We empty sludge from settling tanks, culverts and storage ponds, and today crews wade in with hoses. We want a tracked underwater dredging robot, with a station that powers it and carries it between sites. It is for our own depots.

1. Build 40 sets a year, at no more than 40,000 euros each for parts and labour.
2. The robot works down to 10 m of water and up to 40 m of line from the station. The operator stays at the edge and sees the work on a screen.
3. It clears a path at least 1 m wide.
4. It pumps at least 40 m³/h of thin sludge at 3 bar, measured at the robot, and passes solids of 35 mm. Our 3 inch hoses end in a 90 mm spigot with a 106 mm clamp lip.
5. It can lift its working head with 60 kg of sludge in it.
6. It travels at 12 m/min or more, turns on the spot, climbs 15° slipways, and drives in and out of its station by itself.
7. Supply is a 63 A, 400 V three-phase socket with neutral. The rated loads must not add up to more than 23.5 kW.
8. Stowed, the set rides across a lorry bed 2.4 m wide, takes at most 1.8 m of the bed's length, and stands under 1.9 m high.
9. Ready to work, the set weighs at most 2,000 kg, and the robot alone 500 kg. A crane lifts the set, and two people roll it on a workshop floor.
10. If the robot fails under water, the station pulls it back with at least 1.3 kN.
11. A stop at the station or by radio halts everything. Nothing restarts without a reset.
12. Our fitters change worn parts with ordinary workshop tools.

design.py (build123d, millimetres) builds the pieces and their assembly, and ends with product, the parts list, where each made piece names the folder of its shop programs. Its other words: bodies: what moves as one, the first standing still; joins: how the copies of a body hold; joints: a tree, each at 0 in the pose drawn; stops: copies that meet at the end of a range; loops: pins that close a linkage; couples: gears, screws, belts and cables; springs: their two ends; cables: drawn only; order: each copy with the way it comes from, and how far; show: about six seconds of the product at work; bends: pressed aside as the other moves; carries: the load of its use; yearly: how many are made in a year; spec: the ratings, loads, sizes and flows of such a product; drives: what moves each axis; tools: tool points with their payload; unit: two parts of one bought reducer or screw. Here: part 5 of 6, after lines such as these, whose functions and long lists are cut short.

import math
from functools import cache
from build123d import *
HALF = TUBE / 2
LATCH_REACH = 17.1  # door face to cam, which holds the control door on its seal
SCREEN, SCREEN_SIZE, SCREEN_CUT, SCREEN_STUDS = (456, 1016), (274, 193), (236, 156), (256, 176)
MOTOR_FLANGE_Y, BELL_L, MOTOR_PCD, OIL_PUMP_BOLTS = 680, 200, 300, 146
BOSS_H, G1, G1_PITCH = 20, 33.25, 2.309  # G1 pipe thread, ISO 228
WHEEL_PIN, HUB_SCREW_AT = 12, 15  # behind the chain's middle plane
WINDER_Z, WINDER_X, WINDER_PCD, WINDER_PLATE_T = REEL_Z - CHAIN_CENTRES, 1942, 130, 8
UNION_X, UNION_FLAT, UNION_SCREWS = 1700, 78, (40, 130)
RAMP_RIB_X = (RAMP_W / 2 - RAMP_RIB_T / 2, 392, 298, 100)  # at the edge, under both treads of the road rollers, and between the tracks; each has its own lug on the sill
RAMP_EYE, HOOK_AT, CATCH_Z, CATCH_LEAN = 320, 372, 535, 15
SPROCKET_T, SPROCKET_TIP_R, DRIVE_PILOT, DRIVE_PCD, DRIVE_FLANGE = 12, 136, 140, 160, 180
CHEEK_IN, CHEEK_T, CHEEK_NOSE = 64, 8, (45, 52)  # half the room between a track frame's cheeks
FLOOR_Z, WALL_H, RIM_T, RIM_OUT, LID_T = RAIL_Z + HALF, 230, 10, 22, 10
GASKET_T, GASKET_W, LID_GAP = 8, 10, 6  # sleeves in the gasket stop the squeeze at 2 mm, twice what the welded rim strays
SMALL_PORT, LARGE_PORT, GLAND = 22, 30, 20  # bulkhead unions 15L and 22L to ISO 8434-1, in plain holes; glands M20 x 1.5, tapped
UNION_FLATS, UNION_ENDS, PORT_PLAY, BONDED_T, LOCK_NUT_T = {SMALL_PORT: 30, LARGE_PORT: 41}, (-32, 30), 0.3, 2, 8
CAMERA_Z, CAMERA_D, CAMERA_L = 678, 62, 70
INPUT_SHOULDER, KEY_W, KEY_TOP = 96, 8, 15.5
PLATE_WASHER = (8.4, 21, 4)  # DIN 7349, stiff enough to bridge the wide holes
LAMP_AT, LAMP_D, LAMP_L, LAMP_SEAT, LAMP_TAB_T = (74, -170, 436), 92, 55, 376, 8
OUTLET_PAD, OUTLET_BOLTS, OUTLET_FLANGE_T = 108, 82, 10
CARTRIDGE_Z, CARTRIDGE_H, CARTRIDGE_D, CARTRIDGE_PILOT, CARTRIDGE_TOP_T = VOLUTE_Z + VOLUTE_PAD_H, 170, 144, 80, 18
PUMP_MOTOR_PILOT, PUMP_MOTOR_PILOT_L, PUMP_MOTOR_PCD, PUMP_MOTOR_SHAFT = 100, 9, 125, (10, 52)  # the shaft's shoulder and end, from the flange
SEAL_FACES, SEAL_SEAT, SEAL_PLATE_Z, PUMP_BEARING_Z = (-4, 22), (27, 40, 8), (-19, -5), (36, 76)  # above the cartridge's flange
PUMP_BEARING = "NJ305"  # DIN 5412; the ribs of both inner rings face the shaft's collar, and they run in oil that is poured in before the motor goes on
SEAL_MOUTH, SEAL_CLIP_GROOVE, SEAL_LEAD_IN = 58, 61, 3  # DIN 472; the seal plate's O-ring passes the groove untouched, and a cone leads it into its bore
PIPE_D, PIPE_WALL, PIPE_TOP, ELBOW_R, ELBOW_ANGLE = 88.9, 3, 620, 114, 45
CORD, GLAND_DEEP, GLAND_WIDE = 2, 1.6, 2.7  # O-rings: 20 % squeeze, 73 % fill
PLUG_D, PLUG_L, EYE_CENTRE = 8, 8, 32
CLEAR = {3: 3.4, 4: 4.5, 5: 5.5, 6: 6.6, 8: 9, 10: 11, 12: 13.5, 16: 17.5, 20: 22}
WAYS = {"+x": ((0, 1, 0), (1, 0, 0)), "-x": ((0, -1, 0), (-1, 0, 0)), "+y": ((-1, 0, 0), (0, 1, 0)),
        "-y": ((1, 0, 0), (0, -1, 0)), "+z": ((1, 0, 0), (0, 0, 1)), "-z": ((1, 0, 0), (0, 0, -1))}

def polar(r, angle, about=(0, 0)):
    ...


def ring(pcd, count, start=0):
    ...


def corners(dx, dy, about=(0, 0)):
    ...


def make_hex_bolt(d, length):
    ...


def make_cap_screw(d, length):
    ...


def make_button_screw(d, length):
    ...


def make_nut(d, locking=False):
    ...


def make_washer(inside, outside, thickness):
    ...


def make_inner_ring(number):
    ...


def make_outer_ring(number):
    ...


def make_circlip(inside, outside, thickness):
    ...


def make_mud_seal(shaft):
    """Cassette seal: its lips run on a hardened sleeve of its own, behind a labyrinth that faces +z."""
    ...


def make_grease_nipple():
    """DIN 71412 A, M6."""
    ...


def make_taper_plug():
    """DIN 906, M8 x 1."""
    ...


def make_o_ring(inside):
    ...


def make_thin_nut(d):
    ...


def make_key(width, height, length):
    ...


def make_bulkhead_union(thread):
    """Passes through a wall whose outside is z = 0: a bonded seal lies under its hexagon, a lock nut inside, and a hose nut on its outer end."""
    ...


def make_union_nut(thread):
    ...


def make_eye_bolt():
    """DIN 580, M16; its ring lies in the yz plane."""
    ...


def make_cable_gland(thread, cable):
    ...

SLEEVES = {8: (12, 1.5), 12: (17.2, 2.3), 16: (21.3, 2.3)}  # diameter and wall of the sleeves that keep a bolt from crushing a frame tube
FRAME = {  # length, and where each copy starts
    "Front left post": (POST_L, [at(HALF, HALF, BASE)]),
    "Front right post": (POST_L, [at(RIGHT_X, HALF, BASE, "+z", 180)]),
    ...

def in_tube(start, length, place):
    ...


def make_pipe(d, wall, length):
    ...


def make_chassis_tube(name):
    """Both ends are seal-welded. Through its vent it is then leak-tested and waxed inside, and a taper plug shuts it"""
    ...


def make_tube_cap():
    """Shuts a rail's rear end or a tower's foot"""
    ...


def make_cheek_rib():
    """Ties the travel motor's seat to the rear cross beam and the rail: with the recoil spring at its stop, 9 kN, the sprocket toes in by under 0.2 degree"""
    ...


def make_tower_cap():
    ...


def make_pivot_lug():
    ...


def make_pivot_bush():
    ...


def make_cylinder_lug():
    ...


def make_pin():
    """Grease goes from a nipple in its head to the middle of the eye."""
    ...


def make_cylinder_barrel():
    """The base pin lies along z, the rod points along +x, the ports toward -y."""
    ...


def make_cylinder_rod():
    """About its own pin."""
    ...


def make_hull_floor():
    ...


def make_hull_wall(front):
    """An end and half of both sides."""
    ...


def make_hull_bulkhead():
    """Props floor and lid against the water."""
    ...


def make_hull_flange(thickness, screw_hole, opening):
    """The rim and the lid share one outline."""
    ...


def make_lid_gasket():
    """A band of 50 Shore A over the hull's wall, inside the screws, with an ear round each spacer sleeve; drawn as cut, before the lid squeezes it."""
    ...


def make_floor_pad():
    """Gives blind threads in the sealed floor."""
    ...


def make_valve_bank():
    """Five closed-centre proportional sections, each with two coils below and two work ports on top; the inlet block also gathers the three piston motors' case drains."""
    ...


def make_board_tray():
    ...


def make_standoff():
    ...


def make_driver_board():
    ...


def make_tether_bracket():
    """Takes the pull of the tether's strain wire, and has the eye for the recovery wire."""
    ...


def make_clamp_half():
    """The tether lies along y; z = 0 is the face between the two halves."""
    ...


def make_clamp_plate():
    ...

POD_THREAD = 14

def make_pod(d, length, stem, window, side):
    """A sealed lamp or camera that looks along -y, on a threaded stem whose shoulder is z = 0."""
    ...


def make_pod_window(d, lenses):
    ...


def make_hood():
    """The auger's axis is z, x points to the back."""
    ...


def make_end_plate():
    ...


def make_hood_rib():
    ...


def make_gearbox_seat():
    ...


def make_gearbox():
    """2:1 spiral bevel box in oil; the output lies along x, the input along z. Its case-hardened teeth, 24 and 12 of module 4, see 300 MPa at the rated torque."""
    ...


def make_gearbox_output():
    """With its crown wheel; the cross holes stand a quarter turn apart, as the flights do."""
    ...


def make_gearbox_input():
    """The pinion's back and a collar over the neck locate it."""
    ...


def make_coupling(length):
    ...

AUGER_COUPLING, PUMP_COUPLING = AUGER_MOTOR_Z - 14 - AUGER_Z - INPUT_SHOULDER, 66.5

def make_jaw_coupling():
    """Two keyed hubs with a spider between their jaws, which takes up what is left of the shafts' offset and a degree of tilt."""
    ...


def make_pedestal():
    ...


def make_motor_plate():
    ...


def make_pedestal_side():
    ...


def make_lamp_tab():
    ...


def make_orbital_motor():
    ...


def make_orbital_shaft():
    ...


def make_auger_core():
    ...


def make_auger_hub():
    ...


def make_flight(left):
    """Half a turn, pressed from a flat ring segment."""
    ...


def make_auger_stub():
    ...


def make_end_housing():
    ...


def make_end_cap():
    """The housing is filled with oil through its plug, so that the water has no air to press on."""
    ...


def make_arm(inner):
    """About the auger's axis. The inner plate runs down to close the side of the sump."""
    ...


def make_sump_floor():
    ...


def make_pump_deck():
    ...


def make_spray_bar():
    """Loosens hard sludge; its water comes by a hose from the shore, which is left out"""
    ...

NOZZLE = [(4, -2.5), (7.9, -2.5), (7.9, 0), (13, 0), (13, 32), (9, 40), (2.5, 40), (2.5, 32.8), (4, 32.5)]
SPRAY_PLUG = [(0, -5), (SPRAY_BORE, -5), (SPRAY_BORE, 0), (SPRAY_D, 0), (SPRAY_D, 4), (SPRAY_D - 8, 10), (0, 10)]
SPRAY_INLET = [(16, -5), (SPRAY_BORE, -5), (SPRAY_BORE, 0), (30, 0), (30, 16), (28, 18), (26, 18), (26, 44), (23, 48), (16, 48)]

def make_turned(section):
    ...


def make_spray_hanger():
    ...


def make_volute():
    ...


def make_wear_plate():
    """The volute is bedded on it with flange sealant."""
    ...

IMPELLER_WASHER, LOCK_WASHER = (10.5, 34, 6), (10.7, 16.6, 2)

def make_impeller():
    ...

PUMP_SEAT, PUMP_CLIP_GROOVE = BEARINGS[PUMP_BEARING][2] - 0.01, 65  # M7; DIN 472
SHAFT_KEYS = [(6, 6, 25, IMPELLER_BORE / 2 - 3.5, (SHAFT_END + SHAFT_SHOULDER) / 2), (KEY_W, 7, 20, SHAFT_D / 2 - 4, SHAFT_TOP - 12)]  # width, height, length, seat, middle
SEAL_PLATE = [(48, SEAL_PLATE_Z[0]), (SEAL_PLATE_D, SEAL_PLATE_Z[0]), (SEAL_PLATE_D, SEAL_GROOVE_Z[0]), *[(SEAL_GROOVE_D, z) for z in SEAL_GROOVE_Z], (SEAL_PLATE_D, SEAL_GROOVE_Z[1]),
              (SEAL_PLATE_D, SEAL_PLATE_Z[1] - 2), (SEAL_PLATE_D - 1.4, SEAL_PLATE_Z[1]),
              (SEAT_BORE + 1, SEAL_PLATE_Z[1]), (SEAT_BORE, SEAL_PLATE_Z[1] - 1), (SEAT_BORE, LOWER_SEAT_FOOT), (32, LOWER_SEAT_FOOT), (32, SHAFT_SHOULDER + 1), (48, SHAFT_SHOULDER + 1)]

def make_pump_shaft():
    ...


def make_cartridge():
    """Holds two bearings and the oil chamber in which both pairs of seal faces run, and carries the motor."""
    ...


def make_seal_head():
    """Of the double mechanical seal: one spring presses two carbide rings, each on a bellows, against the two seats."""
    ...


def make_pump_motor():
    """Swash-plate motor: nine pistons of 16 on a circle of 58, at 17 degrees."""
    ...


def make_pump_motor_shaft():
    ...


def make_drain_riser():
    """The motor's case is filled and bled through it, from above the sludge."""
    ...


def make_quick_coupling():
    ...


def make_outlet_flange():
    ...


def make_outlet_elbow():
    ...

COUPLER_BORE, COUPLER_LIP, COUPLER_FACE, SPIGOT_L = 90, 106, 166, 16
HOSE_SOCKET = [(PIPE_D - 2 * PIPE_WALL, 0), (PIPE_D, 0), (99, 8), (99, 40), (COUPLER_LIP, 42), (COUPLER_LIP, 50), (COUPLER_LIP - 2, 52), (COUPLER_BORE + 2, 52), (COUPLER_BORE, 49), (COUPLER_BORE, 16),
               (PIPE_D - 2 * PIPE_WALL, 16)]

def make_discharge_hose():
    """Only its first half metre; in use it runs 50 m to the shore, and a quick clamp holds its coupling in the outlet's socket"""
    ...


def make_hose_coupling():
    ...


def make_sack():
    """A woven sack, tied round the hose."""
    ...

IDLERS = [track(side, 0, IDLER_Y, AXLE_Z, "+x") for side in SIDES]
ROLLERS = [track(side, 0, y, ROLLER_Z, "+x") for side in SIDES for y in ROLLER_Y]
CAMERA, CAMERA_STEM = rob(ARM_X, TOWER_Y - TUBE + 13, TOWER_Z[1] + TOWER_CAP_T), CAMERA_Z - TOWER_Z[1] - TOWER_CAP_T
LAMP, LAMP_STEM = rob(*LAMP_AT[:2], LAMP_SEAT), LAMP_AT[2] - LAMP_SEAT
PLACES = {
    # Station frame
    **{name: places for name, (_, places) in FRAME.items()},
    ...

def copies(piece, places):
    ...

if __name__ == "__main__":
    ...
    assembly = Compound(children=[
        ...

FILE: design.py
        *copies(make_inner_ring(6004), PLACES["Wheel bearing inner ring"]),  # Wheel bearing inner ring
        *copies(make_outer_ring(6004), PLACES["Wheel bearing outer ring"]),  # Wheel bearing outer ring
        *copies(make_circlip(19, 24, 1.2), PLACES["Wheel circlip"]),  # Wheel circlip
        *copies(make_mud_seal(20), PLACES["Wheel seal"]),  # Wheel seal
        *copies(make_chassis_tube("Cross beam"), PLACES["Cross beam"]),  # Cross beam
        *copies(make_chassis_tube("Chassis rail"), PLACES["Chassis rail"]),  # Chassis rail
        *copies(make_chassis_tube("Tower"), PLACES["Tower"]),  # Tower
        *copies(make_chassis_tube("Tower tie"), PLACES["Tower tie"]),  # Tower tie
        *copies(make_tube_cap(), PLACES["Tube cap"]),  # Tube cap
        *copies(make_taper_plug(), PLACES["Vent plug"]),  # Vent plug
        *copies(make_cheek_rib(), PLACES["Cheek rib"]),  # Cheek rib
        *copies(make_tower_cap(), PLACES["Tower cap"]),  # Tower cap
        *copies(make_pivot_lug(), PLACES["Pivot lug"]),  # Pivot lug
        *copies(make_pivot_bush(), PLACES["Pivot bush"]),  # Pivot bush
        *copies(make_cylinder_lug(), PLACES["Cylinder lug"]),  # Cylinder lug
        *copies(make_pin(), PLACES["Pin"]),  # Pin
        *copies(make_cap_screw(5, 12), PLACES["Pin screw"]),  # Pin screw
        *copies(make_grease_nipple(), PLACES["Grease nipple"]),  # Grease nipple
        *copies(make_cylinder_barrel(), PLACES["Cylinder barrel"]),  # Cylinder barrel
        *copies(make_cylinder_rod(), PLACES["Cylinder rod"]),  # Cylinder rod
        *copies(make_hull_floor(), PLACES["Hull floor"]),  # Hull floor
        *copies(make_hull_wall(True), PLACES["Hull front wall"]),  # Hull front wall
        *copies(make_hull_wall(False), PLACES["Hull rear wall"]),  # Hull rear wall
        *copies(make_hull_bulkhead(), PLACES["Hull bulkhead"]),  # Hull bulkhead
        *copies(make_hull_flange(RIM_T, 6, True), PLACES["Hull rim"]),  # Hull rim
        *copies(make_lid_gasket(), PLACES["Lid gasket"]),  # Lid gasket
        *copies(make_washer(6.4, 10, LID_GAP), PLACES["Lid spacer"]),  # Lid spacer
        *copies(make_hull_flange(LID_T, CLEAR[6], False), PLACES["Lid"]),  # Lid
        *copies(make_button_screw(6, 25), PLACES["Lid screw"]),  # Lid screw
        *copies(make_floor_pad(), PLACES["Floor pad"]),  # Floor pad
        *copies(make_valve_bank(), PLACES["Valve bank"]),  # Valve bank
        *copies(make_cap_screw(8, 20), PLACES["Valve screw"]),  # Valve screw
        *copies(make_board_tray(), PLACES["Board tray"]),  # Board tray
        *copies(make_cap_screw(8, 12), PLACES["Tray screw"]),  # Tray screw
        *copies(make_standoff(), PLACES["Board standoff"]),  # Board standoff
        *copies(make_driver_board(), PLACES["Valve driver board"]),  # Valve driver board
        *copies(make_cap_screw(3, 6), PLACES["Board screw"]),  # Board screw
        *copies(make_bulkhead_union(SMALL_PORT), PLACES["Small union"]),  # Small union
        *copies(make_washer(22.7, 30, BONDED_T), PLACES["Small union seal"]),  # Small union seal
        *copies(make_union_nut(SMALL_PORT), PLACES["Small union nut"]),  # Small union nut
        *copies(make_bulkhead_union(LARGE_PORT), PLACES["Large union"]),  # Large union
        *copies(make_washer(31, 39, BONDED_T), PLACES["Large union seal"]),  # Large union seal
        *copies(make_union_nut(LARGE_PORT), PLACES["Large union nut"]),  # Large union nut
        *copies(make_cable_gland(GLAND, 10), PLACES["Hull gland"]),  # Hull gland
        *copies(make_tether_bracket(), PLACES["Tether bracket"]),  # Tether bracket
        *copies(make_clamp_half(), PLACES["Tether clamp"]),  # Tether clamp
        *copies(make_clamp_plate(), PLACES["Clamp plate"]),  # Clamp plate
        *copies(make_hex_bolt(12, 130), PLACES["Clamp bolt"]),  # Clamp bolt
        *copies(make_nut(12, True), PLACES["Clamp nut"]),  # Clamp nut
        *copies(make_eye_bolt(), PLACES["Strain eye"]),  # Strain eye
        *copies(make_nut(16), PLACES["Strain eye nut"]),  # Strain eye nut
        *copies(make_pod(CAMERA_D, CAMERA_L, CAMERA_STEM, 38, -1), PLACES["Camera"]),  # Camera
        *copies(make_pod_window(38, 2), PLACES["Camera window"]),  # Camera window
        *copies(make_thin_nut(10), PLACES["Camera nut"]),  # Camera nut
        *copies(make_hood(), PLACES["Hood"]),  # Hood
        *copies(make_end_plate(), PLACES["Hood end plate"]),  # Hood end plate
        *copies(make_hood_rib(), PLACES["Hood rib"]),  # Hood rib
        *copies(make_gearbox_seat(), PLACES["Gearbox seat"]),  # Gearbox seat
        *copies(make_arm(True), PLACES["Inner arm"]),  # Inner arm
        *copies(make_arm(False), PLACES["Outer arm"]),  # Outer arm
        *copies(make_sump_floor(), PLACES["Sump floor"]),  # Sump floor
        *copies(make_pump_deck(), PLACES["Pump deck"]),  # Pump deck
        *copies(make_pedestal(), PLACES["Motor pedestal"]),  # Motor pedestal
        *copies(make_pedestal_side(), PLACES["Pedestal side"]),  # Pedestal side
        *copies(make_nut(8), PLACES["Weld nut"]),  # Weld nut
        *copies(make_lamp_tab(), PLACES["Lamp tab"]),  # Lamp tab
        *copies(make_pod(LAMP_D, LAMP_L, LAMP_STEM, 58, 1), PLACES["Work lamp"]),  # Work lamp
        *copies(make_pod_window(58, 6), PLACES["Work lamp window"]),  # Work lamp window
        *copies(make_thin_nut(10), PLACES["Lamp nut"]),  # Lamp nut
        *copies(make_gearbox(), PLACES["Bevel gearbox"]),  # Bevel gearbox
        *copies(make_gearbox_output(), PLACES["Bevel gearbox output"]),  # Bevel gearbox output
        *copies(make_gearbox_input(), PLACES["Bevel gearbox input"]),  # Bevel gearbox input

        *copies(make_hex_bolt(8, 100), PLACES["Gearbox bolt"]),  # Gearbox bolt
        *copies(make_jaw_coupling(), PLACES["Auger coupling"]),  # Auger coupling
        *copies(make_motor_plate(), PLACES["Motor plate"]),  # Motor plate
        *copies(make_washer(*PLATE_WASHER), PLACES["Motor plate washer"]),  # Motor plate washer
        *copies(make_hex_bolt(8, 35), PLACES["Motor plate bolt"]),  # Motor plate bolt
        *copies(make_orbital_motor(), PLACES["Auger motor"]),  # Auger motor
        *copies(make_orbital_shaft(), PLACES["Auger motor shaft"]),  # Auger motor shaft
        *copies(make_hex_bolt(12, 25), PLACES["Auger motor bolt"]),  # Auger motor bolt
        *copies(make_auger_core(), PLACES["Auger core"]),  # Auger core
        *copies(make_auger_hub(), PLACES["Auger hub"]),  # Auger hub
        *copies(make_flight(False), PLACES["Right-hand flight"]),  # Right-hand flight
        *copies(make_flight(True), PLACES["Left-hand flight"]),  # Left-hand flight
        *copies(make_auger_stub(), PLACES["Auger stub"]),  # Auger stub
        *copies(make_cap_screw(10, 55), PLACES["Auger screw"]),  # Auger screw
        *copies(make_nut(10, True), PLACES["Auger nut"]),  # Auger nut
        *copies(make_end_housing(), PLACES["End housing"]),  # End housing
        *copies(make_mud_seal(30), PLACES["End seal"]),  # End seal
        *copies(make_inner_ring(6205), PLACES["End bearing inner ring"]),  # End bearing inner ring
        *copies(make_outer_ring(6205), PLACES["End bearing outer ring"]),  # End bearing outer ring
        *copies(make_circlip(23.9, 30, 1.2), PLACES["End circlip"]),  # End circlip
        *copies(make_o_ring(52), PLACES["End O-ring"]),  # End O-ring
        *copies(make_end_cap(), PLACES["End cap"]),  # End cap
        *copies(make_washer(6.4, 12, 1.6), PLACES["End cap washer"]),  # End cap washer
        *copies(make_hex_bolt(6, 25), PLACES["End cap bolt"]),  # End cap bolt
        *copies(make_taper_plug(), PLACES["Fill plug"]),  # Fill plug
        *copies(make_spray_bar(), PLACES["Spray bar"]),  # Spray bar
        *copies(make_turned(NOZZLE), PLACES["Spray nozzle"]),  # Spray nozzle
        *copies(make_turned(SPRAY_PLUG), PLACES["Spray plug"]),  # Spray plug
        *copies(make_turned(SPRAY_INLET), PLACES["Spray inlet"]),  # Spray inlet
        *copies(make_spray_hanger(), PLACES["Spray hanger"]),  # Spray hanger
        *copies(make_hex_bolt(6, 12), PLACES["Hanger bolt"]),  # Hanger bolt
        *copies(make_wear_plate(), PLACES["Wear plate"]),  # Wear plate
        *copies(make_volute(), PLACES["Volute"]),  # Volute
        *copies(make_cap_screw(10, 40), PLACES["Volute screw"]),  # Volute screw
        *copies(make_o_ring(CARTRIDGE_PILOT), PLACES["Volute O-ring"]),  # Volute O-ring
        *copies(make_impeller(), PLACES["Impeller"]),  # Impeller
        *copies(make_key(*SHAFT_KEYS[0][:3]), PLACES["Impeller key"]),  # Impeller key
        *copies(make_washer(*IMPELLER_WASHER), PLACES["Impeller washer"]),  # Impeller washer
        *copies(make_washer(*LOCK_WASHER), PLACES["Impeller lock washer"]),  # Impeller lock washer
        *copies(make_button_screw(10, 25), PLACES["Impeller screw"]),  # Impeller screw
        *copies(make_pump_shaft(), PLACES["Pump shaft"]),  # Pump shaft
        *copies(make_cartridge(), PLACES["Bearing cartridge"]),  # Bearing cartridge
        *copies(make_cap_screw(8, 25), PLACES["Cartridge screw"]),  # Cartridge screw
        *copies(make_seal_head(), PLACES["Seal head"]),  # Seal head
        *copies(make_washer(*SEAL_SEAT), PLACES["Seal seat"]),  # Seal seat
        *copies(make_turned(SEAL_PLATE), PLACES["Seal plate"]),  # Seal plate
        *copies(make_o_ring(52.5), PLACES["Seal plate O-ring"]),  # Seal plate O-ring
        *copies(make_circlip(51, SEAL_CLIP_GROOVE, 2), PLACES["Seal plate circlip"]),  # Seal plate circlip
        *copies(make_inner_ring(PUMP_BEARING), PLACES["Pump bearing inner ring"]),  # Pump bearing inner ring
        *copies(make_outer_ring(PUMP_BEARING), PLACES["Pump bearing outer ring"]),  # Pump bearing outer ring
        *copies(make_circlip(54, PUMP_CLIP_GROOVE, 2), PLACES["Pump circlip"]),  # Pump circlip
        *copies(make_key(*SHAFT_KEYS[1][:3]), PLACES["Coupling key"]),  # Coupling key
        *copies(make_coupling(PUMP_COUPLING), PLACES["Pump coupling"]),  # Pump coupling
        *copies(make_o_ring(PUMP_MOTOR_PILOT), PLACES["Pump motor O-ring"]),  # Pump motor O-ring
        *copies(make_pump_motor(), PLACES["Pump motor"]),  # Pump motor
        *copies(make_pump_motor_shaft(), PLACES["Pump motor shaft"]),  # Pump motor shaft
        *copies(make_cap_screw(10, 30), PLACES["Pump motor screw"]),  # Pump motor screw
        *copies(make_drain_riser(), PLACES["Drain riser"]),  # Drain riser
        *copies(make_quick_coupling(), PLACES["Quick coupling"]),  # Quick coupling
        *copies(make_outlet_flange(), PLACES["Outlet flange"]),  # Outlet flange
        *copies(make_cap_screw(8, 20), PLACES["Outlet screw"]),  # Outlet screw
        *copies(make_pipe(PIPE_D, PIPE_WALL, PIPE_TOP - CARTRIDGE_Z - OUTLET_FLANGE_T), PLACES["Outlet pipe"]),  # Outlet pipe
        *copies(make_outlet_elbow(), PLACES["Outlet elbow"]),  # Outlet elbow
        *copies(make_turned(HOSE_SOCKET), PLACES["Hose socket"]),  # Hose socket
        *copies(make_discharge_hose(), PLACES["Discharge hose"]),  # Discharge hose
        *copies(make_hose_coupling(), PLACES["Discharge hose coupling"]),  # Discharge hose coupling
        *copies(make_o_ring(COUPLER_BORE - 2 * GLAND_DEEP), PLACES["Coupler O-ring"]),  # Coupler O-ring
        *copies(make_sack(), PLACES["Sack"]),  # Sack
    ])


# ================================================================ Product
def made(material, finish):
    return {"material": material, "finish": finish}


def bought(name, material, finish, grams, *threads):
    return {"bought": name, "material": material, "finish": finish, "grams": grams, **({"threads": list(threads)} if threads else {})}


def bright(name):
    return {"bought": name, "finish": "stainless steel"}


def thread(outside, d, pitch, start, end):
    return {"male": outside, "d": d, "pitch": pitch, "from": start, "to": end}


def male(d, pitch, z0, z1):
    return thread(True, d, pitch, (0, 0, z0), (0, 0, z1))


def tapped(d, pitch, z0, z1):
    return thread(False, d, pitch, (0, 0, z0), (0, 0, z1))


def tapped_ring(d, pitch, points, z0, z1):
    return [thread(False, d, pitch, (x, y, z0), (x, y, z1)) for x, y in points]


BLACK, BLUE, PALE, ORANGE, TANK_BLUE = (made("mild steel S235", colour + " paint") for colour in ("#2a2628", "#0584c8", "#ddd8d0", "#f08c0a", "#0a4a8a"))
STAINLESS, HIGH_YIELD, HEAT_TREATED = made("stainless steel 304", "stainless steel"), made("structural steel S355", ORANGE["finish"]), made("alloy steel 42CrMo4", "zinc steel")
NECK, G1_MALE = male(22, 1.5, -12, 0), male(G1, G1_PITCH, -16, 0)
CASTOR = "low swivel machine castor with brake, plate 96 x 96, 70 x 42 nylon, 600 kg"
LATCH = "quarter-turn latch with key-locking L handle, 22 mm"
TOUCH_SCREEN = "touch screen 10 inch, 24 V 8 W, with four M4 studs"
MAIN_MOTOR = "IEC motor 180L B35, 22 kW, 1470 rpm, 400 V, with jaw coupling"
PILLOW_BLOCK = "cast-iron bearing unit with foot, for a 50 mm shaft, centre height 57.2, sealed ball insert"
UNION = "through-bore rotary union, 3 channels, 250 bar, with 12-way slip ring 24 V 15 A"
WINDER_MOTOR = "helical-hypoid gearbox motor 0.75 kW, 400 V, 50:1, 28 rpm, 200 N m, back-drivable, with 24 V spring brake, 1024-line encoder and torque limiter set to 210 N m"
TRAVEL_MOTOR = "hydraulic travel motor 5 cm3 with planetary gearbox 30:1, spring brake and face seal, 160 bar"
CYLINDER = "hydraulic cylinder 40/25 x 140, eye ends for 20 mm pins, 180 bar, with pilot check valve"
BEVEL_BOX = "spiral bevel gearbox 2:1, T form, iron case, 25 mm shafts, 340 N m at the output, oil-filled, double lip seals"
ORBITAL_MOTOR = "hydraulic orbital motor 80 cm3, SAE A flange, 25 mm keyed shaft, 160 bar"
PISTON_MOTOR = "hydraulic piston motor 32 cm3, 2500 rpm, 200 bar, ISO 3019-2 four-bolt flange 100, 25 mm keyed shaft, with anti-cavitation valve"
ROLLER_BEARING = f"cylindrical roller bearing {PUMP_BEARING} E C3, 25 x 62 x 17, C 46.5 kN, C0 36.5 kN"  # the greater clearance, as both rings are pressed and the shaft runs warmer than the cartridge
TETHER = "sleeved hose bundle 53 m with ties: pressure, return and case drain, each of 19 mm bore, control cable and steel strain wire 15 kN"
DELIVERY_HOSE = "reinforced discharge hose 3 inch, with crimped coupler and woven guard sack"
RAMP_CHAIN = "long-link safety chain 4 x 32 with snap hook, 100 kg, zinc-plated"

PIECES = {
    # Station frame
    **{name: BLACK for name in FRAME},
    "M8 sleeve": BLACK,
    "M12 sleeve": BLACK,
    "M16 sleeve": BLACK,
    "Mullion": BLACK,
    "Brace": BLACK,
    "Gusset": BLACK,
    "Hatch keeper": BLACK,
    "Lifting lug": BLACK,
    "Lug cheek": BLACK,
    "Castor pad": BLACK,
    "Castor fork": bought(CASTOR, "steel", "black paint", 1300),
    "Castor wheel": bought(CASTOR, "PA6", "#d8c9a0 plastic", 190),
    "Castor bolt": {"bought": "ISO4017 M8x16"},
    "Deck": BLACK,
    "Guide rail": BLACK,
    # Station skin
    "Surround": BLUE,
    "Grille": BLUE,
    "Upper side panel": BLUE,
    "Lower side panel": BLUE,
    "Upper left panel": BLUE,
    "Lower left panel": BLUE,
    "Back panel": BLUE,
    "Roof": BLUE,
    "Panel screw": bright("ISO7380 M6x12"),
    "Chain guard": BLUE,
    "Guard screw": bright("ISO7380 M6x12"),
    "Guard nut": {"bought": "ISO7040 M6"},
    "Hatch": BLUE,
    "Hatch hinge fixed leaf": bought("surface hinge 50 x 48, zinc die-cast", "zinc", "black paint", 45),
    "Hatch hinge moving leaf": bought("surface hinge 50 x 48, zinc die-cast", "zinc", "black paint", 35),
    "Post hinge screw": bright("ISO7380 M5x10"),
    "Hatch hinge screw": bright("ISO7380 M5x10"),
    "Latch barrel": bought(LATCH, "zinc", "chrome", 40, male(22, 1.5, -16, 0)),
    "Door handle": bought(LATCH, "zinc", "chrome", 90, tapped(6, 1, -LATCH_REACH, 12 - LATCH_REACH)),
    "Hatch handle": bought(LATCH, "zinc", "chrome", 90, tapped(6, 1, -LATCH_REACH, 12 - LATCH_REACH)),
    "Latch nut": bought("panel nut M22 x 1.5", "steel", "zinc steel", 12, tapped(22, 1.5, 0, 6)),
    "Latch cam": bought("latch cam 28 mm, with lead-in ramps", "steel", "zinc steel", 26),
    "Cam screw": {"bought": "ISO4017 M6x12"},
    # Control box
    "Box wrap": PALE,
    "Box floor": PALE,
    "Box top": PALE,
    "Box frame": PALE,
    "Mounting plate": PALE,
    "Box bolt": {"bought": "ISO4017 M8x65"},
    "Box nut": {"bought": "ISO7040 M8"},
    "Earth lock washer": bought("serrated lock washer DIN 6798 A6.4", "steel", "zinc steel", 0.4),
    "Earth lug": bought("ring cable lug DIN 46234, M6, 10 mm2", "copper", "zinc steel", 3),
    "Earth bolt": {"bought": "ISO4017 M6x12"},
    "Earth stud": bought("weld stud M6 x 12, ISO 13918 PT, steel 4.8, copper plated", "mild steel S235", "copper plated steel", 2.3, male(6, 1, 2, 12)),
    "Earth nut": {"bought": "ISO4032 M6"},
    "Antenna": bought("stub antenna 433 MHz, M20 through-wall mount, with lead", "ABS", "black plastic", 30, male(GLAND, 1.5, -9, 0)),
    "Power gland": bought("cable gland M32", "PA6", "grey plastic", 22, male(32, 1.5, -9, 0)),
    "Power gland nut": bought("gland lock nut M32", "PA6", "grey plastic", 3, tapped(32, 1.5, 0, 6)),
    "Signal gland": bought("cable gland M20", "PA6", "grey plastic", 11, male(20, 1.5, -9, 0)),
    "Signal gland nut": bought("gland lock nut M20", "PA6", "grey plastic", 1.8, tapped(20, 1.5, 0, 6)),
    "Main breaker": bought("moulded-case circuit breaker, 4 poles (3P+N), 63 A, 400 V, with 30 mA type B earth leakage trip over all four", "PA6", "grey plastic", 2300),
    "Phase relay": bought("phase monitor and motor overload relay 400 V, 43 A", "PA6", "white plastic", 350),
    "Branch breakers": bought("circuit breakers in a rail housing: 3 poles 2.5 A for the winder, 3 poles 1 A for the fan, 1 pole and neutral 6 A for the 24 V supply", "PA6", "grey plastic", 1070),
    "Power supply": bought("enclosed power supply 230 V to 24 V, 350 W, limited to 15 A", "aluminium", "aluminium", 800),
    "Radio receiver": bought("radio remote receiver 24 V, 433 MHz, with stop relay", "ABS", "yellow plastic", 500),
    "Motor contactor": bought("contactor 40 A AC-3, 400 V, coil 24 V, with 1 NO and 1 NC auxiliary contact", "PA6", "grey plastic", 850),
    "Fan contactor": bought("contactor 9 A AC-3, 400 V, coil 24 V", "PA6", "grey plastic", 350),
    "Reel contactor": bought("contactor 9 A AC-3, 400 V, coil 24 V, with mirror contact", "PA6", "grey plastic", 350),
    "Reel inverter": bought("vector frequency inverter 400 V, 2.3 A, with torque control, encoder input, braking resistor and RS-485", "ABS", "dark grey plastic", 900),
    "Safety relay": bought("safety relay 24 V, two channels, manual reset", "PA6", "yellow plastic", 250),
    "Controller": bought("programmable controller 24 V, 24 in, 16 out, RS-485", "ABS", "dark grey plastic", 550),
    "Terminal strip": bought("terminal strip, 12 ways of 76 A and 40 of 24 A, with earth terminals", "PA6", "grey plastic", 900),
    "Video server": bought("video server 24 V 3 W, twisted pair in, Ethernet out", "aluminium", "black paint", 200),
    "Switchgear screw": {"bought": "ISO4762 M5x10"},
    "Control door": PALE,
    "Door seal": bought("self-adhesive door seal, hollow D profile 14 x 17, EPDM, 2.8 m", "rubber", "black rubber", 300),
    "Door hinge pin half": bought("weld-on lift-off hinge 60 x 11", "mild steel S235", "#ddd8d0 paint", 30),
    "Door hinge socket half": bought("weld-on lift-off hinge 60 x 11", "mild steel S235", "#ddd8d0 paint", 20),
    "Power lamp": bought("signal lamp 22 mm, LED 24 V, red", "PC", "#8a1418 plastic", 12, NECK),
    "Run lamp": bought("signal lamp 22 mm, LED 24 V, green", "PC", "#137a58 plastic", 12, NECK),
    "Start button": bought("push button 22 mm, green, 1 NO, 24 V", "PC", "#4fae84 plastic", 15, NECK),
    "Stop button": bought("push button 22 mm, red, 1 NC, 24 V", "PC", "#a3202a plastic", 15, NECK),
    "Selector switch": bought("selector switch 22 mm, 2 positions, 24 V", "PA6", "dark grey plastic", 18, NECK),
    "Emergency stop": bought("emergency stop mushroom head 22 mm, latching, for a block with 2 NC contacts", "PA6", "#d0203c plastic", 28, NECK),
    "Contact block": bought("fixing ring with contact block, 22 mm, 10 A", "PA6", "grey plastic", 30, tapped(22, 1.5, 0, 11)),
    "Screen": bought(TOUCH_SCREEN, "ABS", "black plastic", 900, *[thread(True, 4, 0.7, (x, y, -10), (x, y, 0)) for x, y in corners(*SCREEN_STUDS)]),
    "Screen glass": bought(TOUCH_SCREEN, "glass", "#4d3029 plastic", 110),
    "Screen nut": {"bought": "ISO4032 M4"},
    "Mains inlet": bought("CEE appliance inlet 63 A, 400 V, 3P+N+E", "PA6", "red plastic", 650),
    "Inlet screw": {"bought": "ISO7380 M6x12"},
    # Power unit
    "Main motor": bought(MAIN_MOTOR, "cast iron", "#5c6670 paint", 170000, *tapped_ring(16, 2, ring(MOTOR_PCD, 4, 45), 0, -20)),
    "Main motor shaft": bought(MAIN_MOTOR, "steel", "steel", 9400),
    "Bell housing": bought("bell housing 350 to SAE B", "aluminium", "aluminium", 5500, *tapped_ring(12, 1.75, ring(OIL_PUMP_BOLTS, 2), BELL_L, BELL_L - 14)),
    "Bell bolt": {"bought": "ISO4017 M16x35"},
    "Oil pump": bought("hydraulic piston pump 63 cm3, 90 l/min, 160 bar, pressure-compensated, with power limiter, relief and 24 V unloading valve", "cast iron", "dark grey paint", 26000),
    "Oil pump bolt": {"bought": "ISO4017 M12x30"},
    "Motor bolt": {"bought": "ISO4017 M12x90"},
    "Motor nut": {"bought": "ISO7040 M12"},
    "Tank lower half": TANK_BLUE,
    "Tank upper half": TANK_BLUE,
    "Tank end": TANK_BLUE,
    "Tank baffle": TANK_BLUE,
    "Tank boss": TANK_BLUE,
    "Suction stub": TANK_BLUE,
    "Cover ring": TANK_BLUE,
    "Cover gasket": made("rubber NBR", "black rubber"),
    "Cleaning cover": TANK_BLUE,
    "Cover bolt": {"bought": "ISO4017 M8x16"},
    "Return filter": bought("return filter G1, 25 micron, 120 l/min, with down pipe", "aluminium", "aluminium", 1800, G1_MALE),
    "Filler breather": bought("filler breather G1", "steel", "chrome", 250, G1_MALE),
    "Level switch": bought("oil level and temperature switch G1, 24 V", "brass", "brass", 380, G1_MALE),
    "Tank adaptor": bought("hose adaptor G1 with dip tube", "steel", "zinc steel", 560, G1_MALE),
    "Drain plug": bought("hexagon screw plug G1 with bonded seal", "steel", "zinc steel", 240, G1_MALE),
    "Tank bolt": {"bought": "ISO4017 M10x20"},
    "Tank nut": {"bought": "ISO7040 M10"},
    "Oil cooler": bought("air-blast oil cooler 0.25 kW/K, with fan 400 V 180 W", "aluminium", "black paint", 16000),
    "Cooler bolt": {"bought": "ISO4017 M8x70"},
    "Cooler nut": {"bought": "ISO7040 M8"},
    # Reel
    "Reel shaft": made("steel C45", "zinc steel"),
    "Reel disc": made("structural steel S355", BLACK["finish"]),
    "Reel hub": BLACK,
    "Reel rim": BLACK,
    "Reel drum": BLACK,
    "Reel bolt": {"bought": "ISO4017 M12x100"},
    "Reel nut": {"bought": "ISO7040 M12"},
    "Tether hose": bought(TETHER, "rubber", "#262224 rubber", 133000),
    "Coil tie": {**bought(TETHER, "PA6", "white plastic", 1), "flexible": True},
    "Pillow block": bought(PILLOW_BLOCK, "cast iron", "green paint", 2450),
    "Pillow block insert": bought(PILLOW_BLOCK, "bearing steel 100Cr6", "bright steel", 350, thread(False, 8, 1.25, (0, 31.2, 26), (0, 25, 26))),
    "Insert set screw": {"bought": "ISO4026 M8x8"},
    "Block bolt": {"bought": "ISO4017 M16x100"},
    "Block nut": {"bought": "ISO7040 M16"},
    "Union rotor": bought(UNION, "steel", "zinc steel", 9000, thread(False, 8, 1.25, (0, 45, 181), (0, 25, 181))),
    "Union stator": bought(UNION, "aluminium", "aluminium", 6500, *[thread(False, 8, 1.25, (0, -UNION_FLAT, z), (0, 16 - UNION_FLAT, z)) for z in UNION_SCREWS]),
    "Union set screw": {"bought": "ISO4026 M8x20"},
    "Torque arm": BLACK,
    "Union bolt": {"bought": "ISO4017 M8x16"},
    "Winder plate": BLACK,
    "Winder motor": bought(WINDER_MOTOR, "aluminium", "#3c5f86 paint", 19000, *tapped_ring(8, 1.25, ring(WINDER_PCD, 4, 45), 0, -10)),
    "Winder shaft": bought(WINDER_MOTOR, "steel", "steel", 800),
    "Winder brake": bought(WINDER_MOTOR, "steel", "#3c5f86 paint", 3000),
    "Winder encoder": bought(WINDER_MOTOR, "aluminium", "black paint", 300),
    "Winder washer": bought("large washer ISO 7093 M8", "steel", "zinc steel", 6.2),
    "Winder bolt": {"bought": "ISO4017 M8x20"},
    "Chain wheel": bought("sprocket 10B-1, 38 teeth, bore 50", "steel C45", "steel", 2100),
    "Chain pinion": bought("sprocket 10B-1, 15 teeth, bore 25 with keyway", "steel C45", "steel", 520, thread(False, 6, 1, (25, 0, -HUB_SCREW_AT), (KEY_TOP + 0.3, 0, -HUB_SCREW_AT))),
    "Wheel pin": bought("slotted spring pin ISO 8752 12 x 70, heavy duty, 104 kN", "spring steel", "blackened steel", 39),
    "Pinion set screw": {"bought": "ISO4026 M6x10"},
    "Roller chain": bought("roller chain 10B-1, simplex, 52 pitches", "steel", "grey steel", 780),
    # Fairlead
    "Fairlead tab": BLACK,
    "Fairlead cheek": BLACK,
    "Long guide roller": STAINLESS,
    "Short guide roller": BLACK,
    "Guide bush": made("acetal (POM)", "white plastic"),
    "Long spindle": STAINLESS,
    "Short spindle": STAINLESS,
    "Spindle bolt": bright("ISO4017 M10x20"),
    "Spindle stud": bright("ISO4026 M10x35"),
    "Spindle cap nut": bought("domed cap nut DIN 1587 M10", "stainless steel", "stainless steel", 16, tapped(10, 1.5, 0, 13)),
    # Ramp
    "Ramp plate": BLACK,
    "Ramp rib": BLACK,
    "Ramp lug": BLACK,
    "Ramp rod": STAINLESS,
    "Ramp rod washer": bought("large washer ISO 7093 M6, A2", "stainless steel", "stainless steel", 2.8),
    "Ramp rod screw": bright("ISO4017 M6x12"),
    "Chain eye": BLACK,
    "Chain catch": BLACK,
    "Left ramp chain": bought(RAMP_CHAIN, "mild steel", "zinc steel", 250),
    "Right ramp chain": bought(RAMP_CHAIN, "mild steel", "zinc steel", 250),
    # Tracks
    "Track": bought("rubber track 150 x 72 x 33, endless toothed belt with steel cores", "rubber", "black rubber", 16000),
    "Sprocket": made("wear steel 450 HB", "black paint"),
    "Travel motor": bought(TRAVEL_MOTOR, "cast iron", "dark grey paint", 10500, *tapped_ring(10, 1.5, ring(DRIVE_PCD, 6), -CHEEK_IN, -44)),
    "Travel motor hub": bought(TRAVEL_MOTOR, "steel", "dark grey paint", 6500, *tapped_ring(10, 1.5, ring(DRIVE_PCD, 6), -SPROCKET_T / 2, -SPROCKET_T / 2 - 14)),
    "Travel motor screw": {"bought": "ISO4762 M10x20"},
    "Sprocket screw": {"bought": "ISO4762 M10x25"},
    "Inner cheek": ORANGE,
    "Outer cheek": ORANGE,
    "Track frame top": ORANGE,
    "Spring anchor": ORANGE,
    "Slide bar": HIGH_YIELD,
    "Idler fork": HIGH_YIELD,
    "Recoil spring": made("spring steel", "black paint"),
    "Spring seat": made("mild steel S235", "zinc steel"),
    "Adjuster bolt": {"bought": "ISO4017 M20x300"},
    "Spring nut": {"bought": "ISO7040 M20"},
    "Adjuster lock nut": {"bought": "ISO4032 M20"},
    "Idler": made("ductile iron", "black paint"),
    "Idler axle": STAINLESS,
    "Idler screw": {"bought": "ISO4762 M12x30"},
    "Road roller": made("steel C45", "black paint"),
    "Roller axle": STAINLESS,
    "Roller bolt": {"bought": "ISO4017 M10x25"},
    "Wheel bearing inner ring": {"bought": "BEARING 6004"},
    "Wheel bearing outer ring": {"bought": "BEARING 6004"},
    "Wheel circlip": bought("shaft circlip DIN 471 20 x 1.2", "spring steel", "blackened steel", 1.3),
    "Wheel seal": bought("cassette shaft seal 20 x 47 x 10 for mud, NBR, four lips on its own hardened sleeve", "rubber", "black rubber", 30),
    # Chassis and lift
    "Cross beam": ORANGE,
    "Chassis rail": HIGH_YIELD,
    "Tower": HIGH_YIELD,
    "Tower tie": BLACK,
    "Tube cap": ORANGE,
    "Vent plug": bought("taper screw plug DIN906 M8x1, A4, coated with thread sealant", "stainless steel", "stainless steel", 2.5, male(PLUG_D, 1, -PLUG_L, 0)),
    "Cheek rib": ORANGE,
    "Tower cap": ORANGE,
    "Pivot lug": ORANGE,
    "Pivot bush": made("phosphor bronze", "bronze"),
    "Cylinder lug": ORANGE,
    "Pin": STAINLESS,
    "Pin screw": {"bought": "ISO4762 M5x12"},
    "Grease nipple": bought("stainless A2 grease nipple M6, straight, cone head to DIN 71412", "stainless steel", "stainless steel", 3, male(6, 1, -5, 0)),
    "Cylinder barrel": bought(CYLINDER, "steel", "#c01020 paint", 2900),
    "Cylinder rod": bought(CYLINDER, "steel, hard chromed", "chrome", 1470),
    # Hull
    "Hull floor": HIGH_YIELD,
    "Hull front wall": ORANGE,
    "Hull rear wall": ORANGE,
    "Hull bulkhead": HIGH_YIELD,
    "Hull rim": ORANGE,
    "Lid gasket": made("rubber NBR", "#8a3018 rubber"),
    "Lid spacer": bought("spacer sleeve 6.4 x 10 x 6, A4", "stainless steel", "stainless steel", 2.2),
    "Lid": HIGH_YIELD,
    "Lid screw": bright("ISO7380 M6x25"),
    "Floor pad": ORANGE,
    "Valve bank": bought("proportional valve bank, 5 sections, closed centre, flow sharing, 100 l/min, 250 bar, coils 24 V 0.8 A, with cross-port reliefs", "cast iron", "dark grey paint", 21500),
    "Valve screw": {"bought": "ISO4762 M8x20"},
    "Board tray": made("aluminium 5052-H32", "aluminium"),
    "Tray screw": {"bought": "ISO4762 M8x12"},
    "Board standoff": {"bought": "STANDOFF M3x10"},
    "Valve driver board": made("FR4", "green plastic"),
    "Board screw": {"bought": "ISO4762 M3x6"},
    "Small union": bought("bulkhead union 15L, M22 x 1.5, ISO 8434-1", "stainless steel", "stainless steel", 165, male(SMALL_PORT, 1.5, UNION_ENDS[0], 0)),
    "Small union seal": bought("bonded seal M22, 22.7 x 30 x 2, nitrile, 400 bar", "stainless steel", "stainless steel", 4),
    "Small union nut": bought("bulkhead lock nut M22 x 1.5, ISO 8434-1", "stainless steel", "stainless steel", 25, tapped(SMALL_PORT, 1.5, 0, LOCK_NUT_T)),
    "Large union": bought("bulkhead union 22L, M30 x 2, ISO 8434-1", "stainless steel", "stainless steel", 310, male(LARGE_PORT, 2, UNION_ENDS[0], 0)),
    "Large union seal": bought("bonded seal M30, 31 x 39 x 2, nitrile, 400 bar", "stainless steel", "stainless steel", 6),
    "Large union nut": bought("bulkhead lock nut M30 x 2, ISO 8434-1", "stainless steel", "stainless steel", 47, tapped(LARGE_PORT, 2, 0, LOCK_NUT_T)),
    "Hull gland": bought("cable gland M20, IP68", "brass", "nickel", 40, male(GLAND, 1.5, -9, 0)),
    "Tether bracket": ORANGE,
    "Tether clamp": bought("hose clamp half DIN 3015-2, group 6, 58 mm, smooth bore", "PP", "green plastic", 130),
    "Clamp plate": bought("cover plate DIN 3015-2, group 6, A4", "stainless steel", "stainless steel", 385),
    "Clamp bolt": {"bought": "ISO4017 M12x130"},
    "Clamp nut": {"bought": "ISO7040 M12"},
    "Strain eye": bought("eye bolt DIN 580 M16, A4, 700 kg", "stainless steel", "stainless steel", 280, male(16, 2, -27, 0)),
    "Strain eye nut": {"bought": "ISO4032 M16"},
    "Camera": bought("underwater camera 24 V 3 W, IP68, 20 m", "aluminium", "white paint", 450, male(10, 1.5, -POD_THREAD, 0)),
    "Camera window": bought("underwater camera 24 V 3 W, IP68, 20 m", "glass", "#1c2226 plastic", 10),
    "Camera nut": {"bought": "ISO4035 M10"},
    # Head
    "Hood": ORANGE,
    "Hood end plate": ORANGE,
    "Hood rib": ORANGE,
    "Gearbox seat": ORANGE,
    "Inner arm": ORANGE,
    "Outer arm": ORANGE,
    "Sump floor": ORANGE,
    "Pump deck": ORANGE,
    "Motor pedestal": ORANGE,
    "Pedestal side": ORANGE,
    "Weld nut": bought("weld nut DIN 929 M8", "steel", "steel", 5, tapped(8, 1.25, 0, 6.8)),
    "Lamp tab": ORANGE,
    "Work lamp": bought("underwater LED lamp 24 V 18 W, IP68", "stainless steel", "stainless steel", 700, male(10, 1.5, -POD_THREAD, 0)),
    "Work lamp window": bought("underwater LED lamp 24 V 18 W, IP68", "glass", "#3c4444 plastic", 22),
    "Lamp nut": {"bought": "ISO4035 M10"},
    "Bevel gearbox": bought(BEVEL_BOX, "cast iron", "#b4aca6 paint", 4200),
    "Bevel gearbox output": bought(BEVEL_BOX, "steel", "steel", 1750),
    "Bevel gearbox input": bought(BEVEL_BOX, "steel", "steel", 610),
    "Gearbox bolt": bright("ISO4017 M8x100"),
    "Auger coupling": bought("jaw coupling size 28, steel hubs bored 25 with keyways, spider 64 Shore D, 200 N m", "steel", "zinc steel", 1600),
    "Motor plate": ORANGE,
    "Motor plate washer": bought("thick washer DIN 7349 M8", "stainless steel", "stainless steel", 9.2),
    "Motor plate bolt": bright("ISO4017 M8x35"),
    "Auger motor": bought(ORBITAL_MOTOR, "cast iron", "#3a3634 paint", 5200),
    "Auger motor shaft": bought(ORBITAL_MOTOR, "steel", "steel", 540),
    "Auger motor bolt": bright("ISO4017 M12x25"),
    "Auger core": STAINLESS,
    "Auger hub": STAINLESS,
    "Right-hand flight": STAINLESS,
    "Left-hand flight": STAINLESS,
    "Auger stub": STAINLESS,
    "Auger screw": {"bought": "ISO4762 M10x55"},
    "Auger nut": {"bought": "ISO7040 M10"},
    "End housing": STAINLESS,
    "End seal": bought("cassette shaft seal 30 x 47 x 10 for mud, NBR, four lips on its own hardened sleeve", "rubber", "black rubber", 25),
    "End bearing inner ring": {"bought": "BEARING 6205"},
    "End bearing outer ring": {"bought": "BEARING 6205"},
    "End circlip": bought("shaft circlip DIN 471 25 x 1.2", "spring steel", "blackened steel", 1.9),
    "End O-ring": {"bought": "ORING 52x2"},
    "End cap": STAINLESS,
    "End cap washer": bright("ISO7089 M6"),
    "End cap bolt": bright("ISO4017 M6x25"),
    "Fill plug": bought("taper screw plug DIN906 M8x1, A4, hexagon socket 4", "stainless steel", "stainless steel", 2.5, male(PLUG_D, 1, -PLUG_L, 0)),
    "Spray bar": STAINLESS,
    "Spray nozzle": STAINLESS,
    "Spray plug": STAINLESS,
    "Spray inlet": STAINLESS,
    "Spray hanger": STAINLESS,
    "Hanger bolt": bright("ISO4017 M6x12"),
    # Slurry pump
    "Wear plate": made("wear steel 450 HB", "#e6b414 paint"),
    "Volute": made("ductile iron", "#e6b414 paint"),
    "Volute screw": {"bought": "ISO4762 M10x40"},
    "Volute O-ring": {"bought": "ORING 80x2"},
    "Impeller": made("ductile iron", "cast iron"),
    "Impeller key": bought("parallel key DIN 6885 A 6 x 6 x 25, A4", "stainless steel", "stainless steel", 7),
    "Impeller washer": STAINLESS,
    "Impeller lock washer": bought("wedge-lock washer pair M10, DIN 25201, A4", "stainless steel", "stainless steel", 2),
    "Impeller screw": {"bought": "ISO7380 M10x25"},
    "Pump shaft": STAINLESS,
    "Bearing cartridge": made("mild steel S235", "#e6c81e paint"),
    "Cartridge screw": {"bought": "ISO4762 M8x25"},
    "Seal head": bought("double mechanical seal 25 mm for an oil chamber, rotating head, silicon carbide", "stainless steel", "stainless steel", 90),
    "Seal seat": bought("mechanical seal 25 mm, fixed seat, tungsten carbide", "carbide", "dark grey steel", 60),
    "Seal plate": STAINLESS,
    "Seal plate O-ring": {"bought": "ORING 52.5x2"},
    "Seal plate circlip": bought(f"bore circlip DIN 472 {SEAL_MOUTH} x 2", "stainless steel", "stainless steel", 11),
    "Pump bearing inner ring": bought(ROLLER_BEARING, "bearing steel 100Cr6", "steel", 70),
    "Pump bearing outer ring": bought(ROLLER_BEARING, "bearing steel 100Cr6", "steel", 180),
    "Pump circlip": bought("bore circlip DIN 472 62 x 2", "spring steel", "blackened steel", 12),
    "Coupling key": bought("parallel key DIN 6885 A 8 x 7 x 20", "steel", "steel", 8),
    "Pump coupling": HEAT_TREATED,
    "Pump motor O-ring": {"bought": "ORING 100x2"},
    "Pump motor": bought(PISTON_MOTOR, "cast iron", "#a89c94 paint", 8800),
    "Pump motor shaft": bought(PISTON_MOTOR, "steel", "steel", 700),
    "Pump motor screw": {"bought": "ISO4762 M10x30"},
    "Drain riser": STAINLESS,
    "Quick coupling": bought("hydraulic quick coupling for 20 mm tube", "steel", "zinc steel", 160),
    "Outlet flange": STAINLESS,
    "Outlet screw": {"bought": "ISO4762 M8x20"},
    "Outlet pipe": STAINLESS,
    "Outlet elbow": bought("butt-weld elbow 45 degrees, 88.9 x 3", "stainless steel 304", "stainless steel", 570),
    "Hose socket": STAINLESS,
    # Carried in the bay
    "Discharge hose": bought(DELIVERY_HOSE, "rubber", "#24463e rubber", 900),
    "Discharge hose coupling": bought(DELIVERY_HOSE, "stainless steel", "stainless steel", 1100),
    "Coupler O-ring": bought(DELIVERY_HOSE, "rubber", "black rubber", 1),
    "Sack": bought(DELIVERY_HOSE, "fabric", "white fabric", 250),
}
for piece, entry in PIECES.items():
    if "bought" not in entry:
        PIECES[piece] = {"folder": piece.lower().replace(" ", "_").replace("-", "_"), **entry}


def every(*names):
    """Copies by name: "Pin-2" is that one, "Pin" all of them."""
    return [copy for name in names for copy in ([f"{name}-{k + 1}" for k in range(len(PLACES[name]))] if name in PLACES else [name])]


def some(name, *numbers):
    return [f"{name}-{n}" for n in numbers]


def place(copy):
    name, _, number = copy.rpartition("-")
    return PLACES[name][int(number) - 1]


def point(location):
    return [round(v, 3) for v in location.position]


def axis(location):
    return [round(v, 6) + 0 for v in location.z_axis.direction]


def join(kind, firsts, seconds):
    """Each of the first with each of the second."""
    return [[a, b, kind] for a in every(*firsts) for b in every(*seconds)]


def pair(kind, first, second):
    """Copies of two pieces, shared out in order."""
    a, b = (every(name) if isinstance(name, str) else name for name in (first, second))
    count = max(len(a), len(b))
    return [[a[k * len(a) // count], b[k * len(b) // count], kind] for k in range(count)]


def weld(first, *others):
    return join("weld", [first], others)


def hinge(name, on, location, **more):
    return {"name": name, "type": "hinge", "on": on, "moves": name, "at": point(location), "axis": axis(location), **more}


def put(way, travel, *names):
    return [step for name in names for step in unit(way, travel, name)]


def each(way, travel, *names):
    """Copies that touch each other go in one by one."""
    return put(way, travel, *every(*names))


def unit(way, travel, *names):
    """The parts of one bought unit go in together."""
    return [{"put": every(*names), "from": WAYS[way][1] if isinstance(way, str) else way, "travel": travel}]


def drive_in(travel, *names):
    """Fasteners and the like come in along their own axes."""
    steps = []
    for name in names:
        ways = {}
        for copy in every(name):
            ways.setdefault(tuple(axis(place(copy))), []).append(copy)
        steps += [{"put": copies, "from": way, "travel": travel} for way, copies in ways.items()]
    return steps


def along(names, *moves):
    """Several straight moves, from the place outward."""
    return [{"put": [copy], "path": [list(move) for move in moves]} for copy in every(*names)]


def group(name, first, *steps):
    return [{"group": name, "steps": [{"put": every(*first) if isinstance(first, list) else [first]}, *[step for part in steps for step in part]]}]


SIDE_NAMES = ("left", "right")
WHEELS = [*[(f"{name} idler", f"Idler-{k + 1}", f"Idler axle-{k + 1}") for k, name in enumerate(SIDE_NAMES)],
          *[(f"roller {k + 1}", f"Road roller-{k + 1}", f"Roller axle-{k + 1}") for k in range(len(ROLLERS))]]
GUIDE_ROLLERS = every("Long guide roller", "Short guide roller")
GUIDE_SPINDLES = every("Long spindle", "Short spindle")
SLEEVED = {tube: [sleeve for size in SLEEVES for sleeve in every(f"M{size} sleeve") if in_tube(place(tube), FRAME[name][0], place(sleeve) * Pos(0, 0, HALF))]
           for name in ("Motor bearer", "Grille rail", "Cooler rail", "Box rail", "Left reel beam", "Right reel beam") for tube in every(name)}
FLIGHTS = ("Right-hand flight", "Left-hand flight")
PIN_PARTS = ("Pin", "Pin screw", "Grease nipple")
HULL_FITTINGS = ("Small union seal", "Large union seal", "Small union", "Large union", "Small union nut", "Large union nut", "Hull gland")
OPERATORS = ("Power lamp", "Run lamp", "Start button", "Stop button", "Selector switch", "Emergency stop")

BODIES = {
    "station": every("Deck"),
    "control door": every("Control door", "Door seal", "Door hinge socket half", *OPERATORS, "Contact block", "Screen", "Screen glass", "Screen nut", "Latch barrel-1", "Latch nut-1",
                          "Earth stud", "Earth lug-3", "Earth lock washer-3", "Earth nut"),
    "door handle": every("Door handle", "Latch cam-1", "Cam screw-1"),
    "hatch": every("Hatch", "Hatch hinge moving leaf", "Hatch hinge screw", "Latch barrel-2", "Latch nut-2"),
    "hatch handle": every("Hatch handle", "Latch cam-2", "Cam screw-2"),
    "oil pump": every("Main motor shaft"),
    "reel": every("Reel shaft", "Reel disc", "Reel hub", "Reel rim", "Reel drum", "Reel bolt", "Reel nut", "Tether hose", "Coil tie", "Strain eye-2", "Strain eye nut-2", "Pillow block insert", "Insert set screw",
                  "Union rotor", "Union set screw", "Chain wheel", "Wheel pin"),
    "winder": every("Winder shaft", "Chain pinion", "Pinion set screw"),
    **{f"guide {k + 1}": [roller, *some("Guide bush", 2 * k + 1, 2 * k + 2)] for k, roller in enumerate(GUIDE_ROLLERS)},
    "ramp": every("Ramp plate", "Ramp rib", "Chain eye"),
    "left chain": every("Left ramp chain"),
    "right chain": every("Right ramp chain"),
    "discharge hose": every("Discharge hose", "Discharge hose coupling", "Coupler O-ring", "Sack"),
    "crawler": every("Track", "Travel motor", "Travel motor screw", "Inner cheek", "Outer cheek", "Track frame top", "Spring anchor", "Slide bar", "Recoil spring", *some("Spring seat", 3, 4),
                     "Roller axle", "Roller bolt", *every("Wheel bearing inner ring")[2 * len(IDLERS):], *every("Wheel circlip")[2 * len(IDLERS):], "Cross beam",
                     "Chassis rail", "Tower", "Tower tie", "Tube cap", "Vent plug", "Cheek rib", "Tower cap", "Pivot lug", "Pivot bush", "Cylinder lug", *[copy for name in PIN_PARTS for copy in some(name, 5, 6)], "Hull floor",
                     "Hull front wall", "Hull rear wall", "Hull bulkhead", "Hull rim", "Lid gasket", "Lid spacer", "Lid", "Lid screw", "Floor pad", "Valve bank", "Valve screw", "Board tray",
                     "Tray screw", "Board standoff", "Valve driver board", "Board screw", *HULL_FITTINGS, "Tether bracket", "Tether clamp", "Clamp plate", "Clamp bolt", "Clamp nut",
                     "Strain eye-1", "Strain eye nut-1", "Camera", "Camera window", "Camera nut"),
    **{f"{name} track": [f"Sprocket-{k + 1}", f"Travel motor hub-{k + 1}", *some("Sprocket screw", *range(6 * k + 1, 6 * k + 7))] for k, name in enumerate(SIDE_NAMES)},
    **{f"{name} fork": [*[f"{piece}-{k + 1}" for piece in ("Idler fork", "Spring seat", "Adjuster bolt", "Spring nut", "Adjuster lock nut", "Idler axle")],
                        *[copy for piece in ("Idler screw", "Wheel bearing inner ring", "Wheel circlip") for copy in some(piece, 2 * k + 1, 2 * k + 2)]] for k, name in enumerate(SIDE_NAMES)},
    **{name: [wheel, *some("Wheel bearing outer ring", 2 * k + 1, 2 * k + 2), *some("Wheel seal", 2 * k + 1, 2 * k + 2)] for k, (name, wheel, _) in enumerate(WHEELS)},
    **{f"{name} {part}": [f"Cylinder {part}-{k + 1}"] for k, name in enumerate(SIDE_NAMES) for part in ("barrel", "rod")},
    "head": every("Hood", "Hood end plate", "Hood rib", "Gearbox seat", "Inner arm", "Outer arm", "Sump floor", "Pump deck", "Motor pedestal", "Pedestal side", "Weld nut", "Lamp tab", "Work lamp",
                  "Work lamp window", "Lamp nut", "Bevel gearbox", "Gearbox bolt", "Motor plate", "Motor plate washer", "Motor plate bolt", "Auger motor", "Auger motor bolt",
                  "End housing", "End seal", "End bearing outer ring", "End O-ring", "End cap", "End cap washer", "End cap bolt", "Fill plug",
                  "Spray bar", "Spray nozzle", "Spray plug", "Spray inlet", "Spray hanger", "Hanger bolt", "Wear plate", "Volute", "Volute screw", "Volute O-ring", "Bearing cartridge", "Cartridge screw",
                  "Seal seat", "Seal plate", "Seal plate O-ring", "Seal plate circlip", "Pump bearing outer ring", "Pump circlip", "Pump motor O-ring", "Pump motor", "Pump motor screw", "Drain riser", "Quick coupling", "Outlet flange",
                  "Outlet screw", "Outlet pipe", "Outlet elbow", "Hose socket", *[copy for name in PIN_PARTS for copy in some(name, 1, 2, 3, 4)]),
    "auger": every("Bevel gearbox output", "Auger core", "Auger hub", *FLIGHTS, "Auger stub", "Auger screw", "Auger nut", "End bearing inner ring", "End circlip"),
    "auger drive": every("Bevel gearbox input", "Auger coupling", "Auger motor shaft"),
    "impeller": every("Impeller", "Impeller key", "Impeller washer", "Impeller lock washer", "Impeller screw", "Pump shaft", "Seal head", "Pump bearing inner ring", "Coupling key", "Pump coupling", "Pump motor shaft"),
}

# Steel is MIG welded, stainless TIG welded; the seams of hull, chassis tubes and tank run all round and are leak-tested.
# The crawler's screws are A4-80, and those in tapped holes go in with thread locker; the list gives them by their standard alone
JOINS = [
    *weld("Front left post", "Front sill", "Front header", "Grille rail", "Cross rail-1", "Cross rail-7", "Cooler rail", "Lifting lug-1", "Lug cheek-1"),

    *weld("Front right post", "Front sill", "Front header", "Cross rail-2", "Cross rail-8", "Cross rail-11", "Right reel beam", "Brace", "Gusset", "Lifting lug-2", "Lug cheek-2", "Chain catch-2"),
    *weld("Back left post", "Back sill", "Back header", "Cross rail-1", "Cross rail-7", "Cooler rail", "Lifting lug-3", "Lug cheek-3"),
    *weld("Back right post", "Back sill", "Back header", "Cross rail-2", "Cross rail-8", "Cross rail-11", "Right reel beam", "Stop rail", "Lifting lug-4", "Lug cheek-4"),
    *weld("Front bay post", "Front sill", "Front header", "Grille rail", "Cross rail-10", "Left reel beam", *some("Fairlead tab", 1, 2), "Chain catch-1"),
    *weld("Back bay post", "Back sill", "Back header", "Cross rail-10", "Left reel beam", "Stop rail"),
    *join("weld", ["Front sill", "Back sill"], [*some("Cross rail", 3, 4, 5, 6), "Motor bearer", "Deck"]),
    *join("weld", ["Front header", "Back header"], ["Cross rail-9"]),
    *[j for tube, sleeves in SLEEVED.items() for j in weld(tube, *sleeves)],
    *weld("Box rail", "Cooler rail", "Cross rail-10"),
    *weld("Mullion", "Front header", "Brace", "Gusset", "Hatch keeper", *some("Fairlead tab", 3, 4)),
    *pair("weld", "Fairlead tab", "Fairlead cheek"), *pair("weld", "Lifting lug", "Lug cheek"),
    *weld("Front sill", "Ramp lug", *some("Castor pad", 1, 3)), *weld("Back sill", *some("Castor pad", 2, 4)), *weld("Deck", "Guide rail"),
    *weld("Right reel beam", "Winder plate", "Torque arm"), *weld("Cross rail-11", "Winder plate"),
    *weld("Box wrap", "Box floor", "Box top", "Box frame", "Mounting plate"), *weld("Box frame", "Door hinge pin half"), *weld("Control door", "Door hinge socket half", "Earth stud"),
    ["Control door-1", "Door seal-1", "glue"],
    *weld("Tank lower half", "Tank upper half", "Tank end", "Tank baffle", "Suction stub"), *weld("Tank upper half", "Tank end", "Cover ring", *some("Tank boss", 1, 2, 3, 4, 5, 6)),
    *pair("weld", "Tank end", some("Tank boss", 7, 8)),
    *pair("weld", "Reel disc", "Reel hub"), *pair("weld", "Reel disc", "Reel rim"), *weld("Reel drum", "Reel disc"), ["Reel drum-1", "Tether hose-1", "linked"], *join("tie", ["Coil tie"], ["Tether hose"]),
    *join("press", ["Wheel pin"], ["Chain wheel", "Reel shaft"]),
    *pair("press", GUIDE_ROLLERS, "Guide bush"),  # a light press in drawn tube; each collar is shut in between tube and cheek
    *weld("Ramp plate", "Ramp rib"), *pair("weld", "Chain eye", some("Ramp rib", 1, 1 + len(RAMP_RIB_X))),
    *weld("Cross beam", "Inner cheek", "Chassis rail"), *weld("Tower", "Tower tie"), *weld("Hull floor", "Chassis rail", "Hull front wall", "Hull rear wall", "Hull bulkhead", "Floor pad"),
    *[j for name in ("Chassis rail", "Tower cap", "Pivot lug", "Cylinder lug") for j in pair("weld", "Tower", name)],
    *pair("weld", every("Chassis rail", "Tower"), "Tube cap"), *weld("Cross beam-2", "Cheek rib"), *pair("weld", "Inner cheek", "Cheek rib"), *pair("weld", "Chassis rail", "Cheek rib"),
    *[j for cheek in ("Inner cheek", "Outer cheek") for name in ("Track frame top", "Spring anchor") for j in pair("weld", cheek, name)],
    *pair("weld", [f"{cheek} cheek-{k}" for k in (1, 2) for cheek in ("Inner", "Outer")], "Slide bar"),
    *weld("Hull front wall", "Hull rear wall", "Hull rim"), *weld("Hull rear wall", "Hull rim", "Hull bulkhead", "Tether bracket"),
    *pair("press", "Pivot lug", "Pivot bush"), *pair("press", "Board tray", "Board standoff"),
    *[j for name in ("Wheel bearing outer ring", "Wheel seal") for j in pair("press", [wheel for _, wheel, _ in WHEELS], name)], *pair("snap", [axle for _, _, axle in WHEELS], "Wheel circlip"),
    *weld("Hood", "Hood end plate", "Hood rib", "Inner arm", "Outer arm", "Sump floor", "Pump deck", "Motor pedestal", "Pedestal side"),
    *weld("Gearbox seat", "Hood rib"), *weld("Inner arm", "Sump floor", "Pump deck"), *weld("Motor pedestal", "Pedestal side", "Weld nut", "Lamp tab"),
    *pair("weld", "Auger core", "Auger hub"), *pair("weld", "Auger core", every(*FLIGHTS)),
    *pair("press", "End housing", "End seal"), *pair("press", "End housing", "End bearing outer ring"), *pair("press", "Auger stub", "End bearing inner ring"), *pair("snap", "Auger stub", "End circlip"),
    *weld("Spray bar", "Spray nozzle", "Spray plug", "Spray inlet", "Spray hanger"),
    *join("press", ["Bearing cartridge"], ["Seal seat-1", "Pump bearing outer ring"]), ["Seal plate-1", "Seal seat-2", "press"], *join("snap", ["Bearing cartridge"], ["Pump circlip", "Seal plate circlip"]),
    *join("press", ["Pump shaft"], ["Seal head", "Pump bearing inner ring"]),  # the seal's head grips by its rubber bellows and its seat by a rubber cup
    *join("crimp", ["Drain riser"], ["Pump motor", "Quick coupling"]),  # cutting-ring tube fittings, which come undone with a spanner
    *weld("Outlet pipe", "Outlet flange", "Outlet elbow"), *weld("Outlet elbow", "Hose socket"),
]

TRAVEL_OUT = 1700  # right off the ramp
CHAIN_OFF, HOSE_OFF = [0, *polar(1, 90 + CATCH_LEAN)], [0, -0.6, 0.8]  # chains and hose are lifted off before the crawler drives out
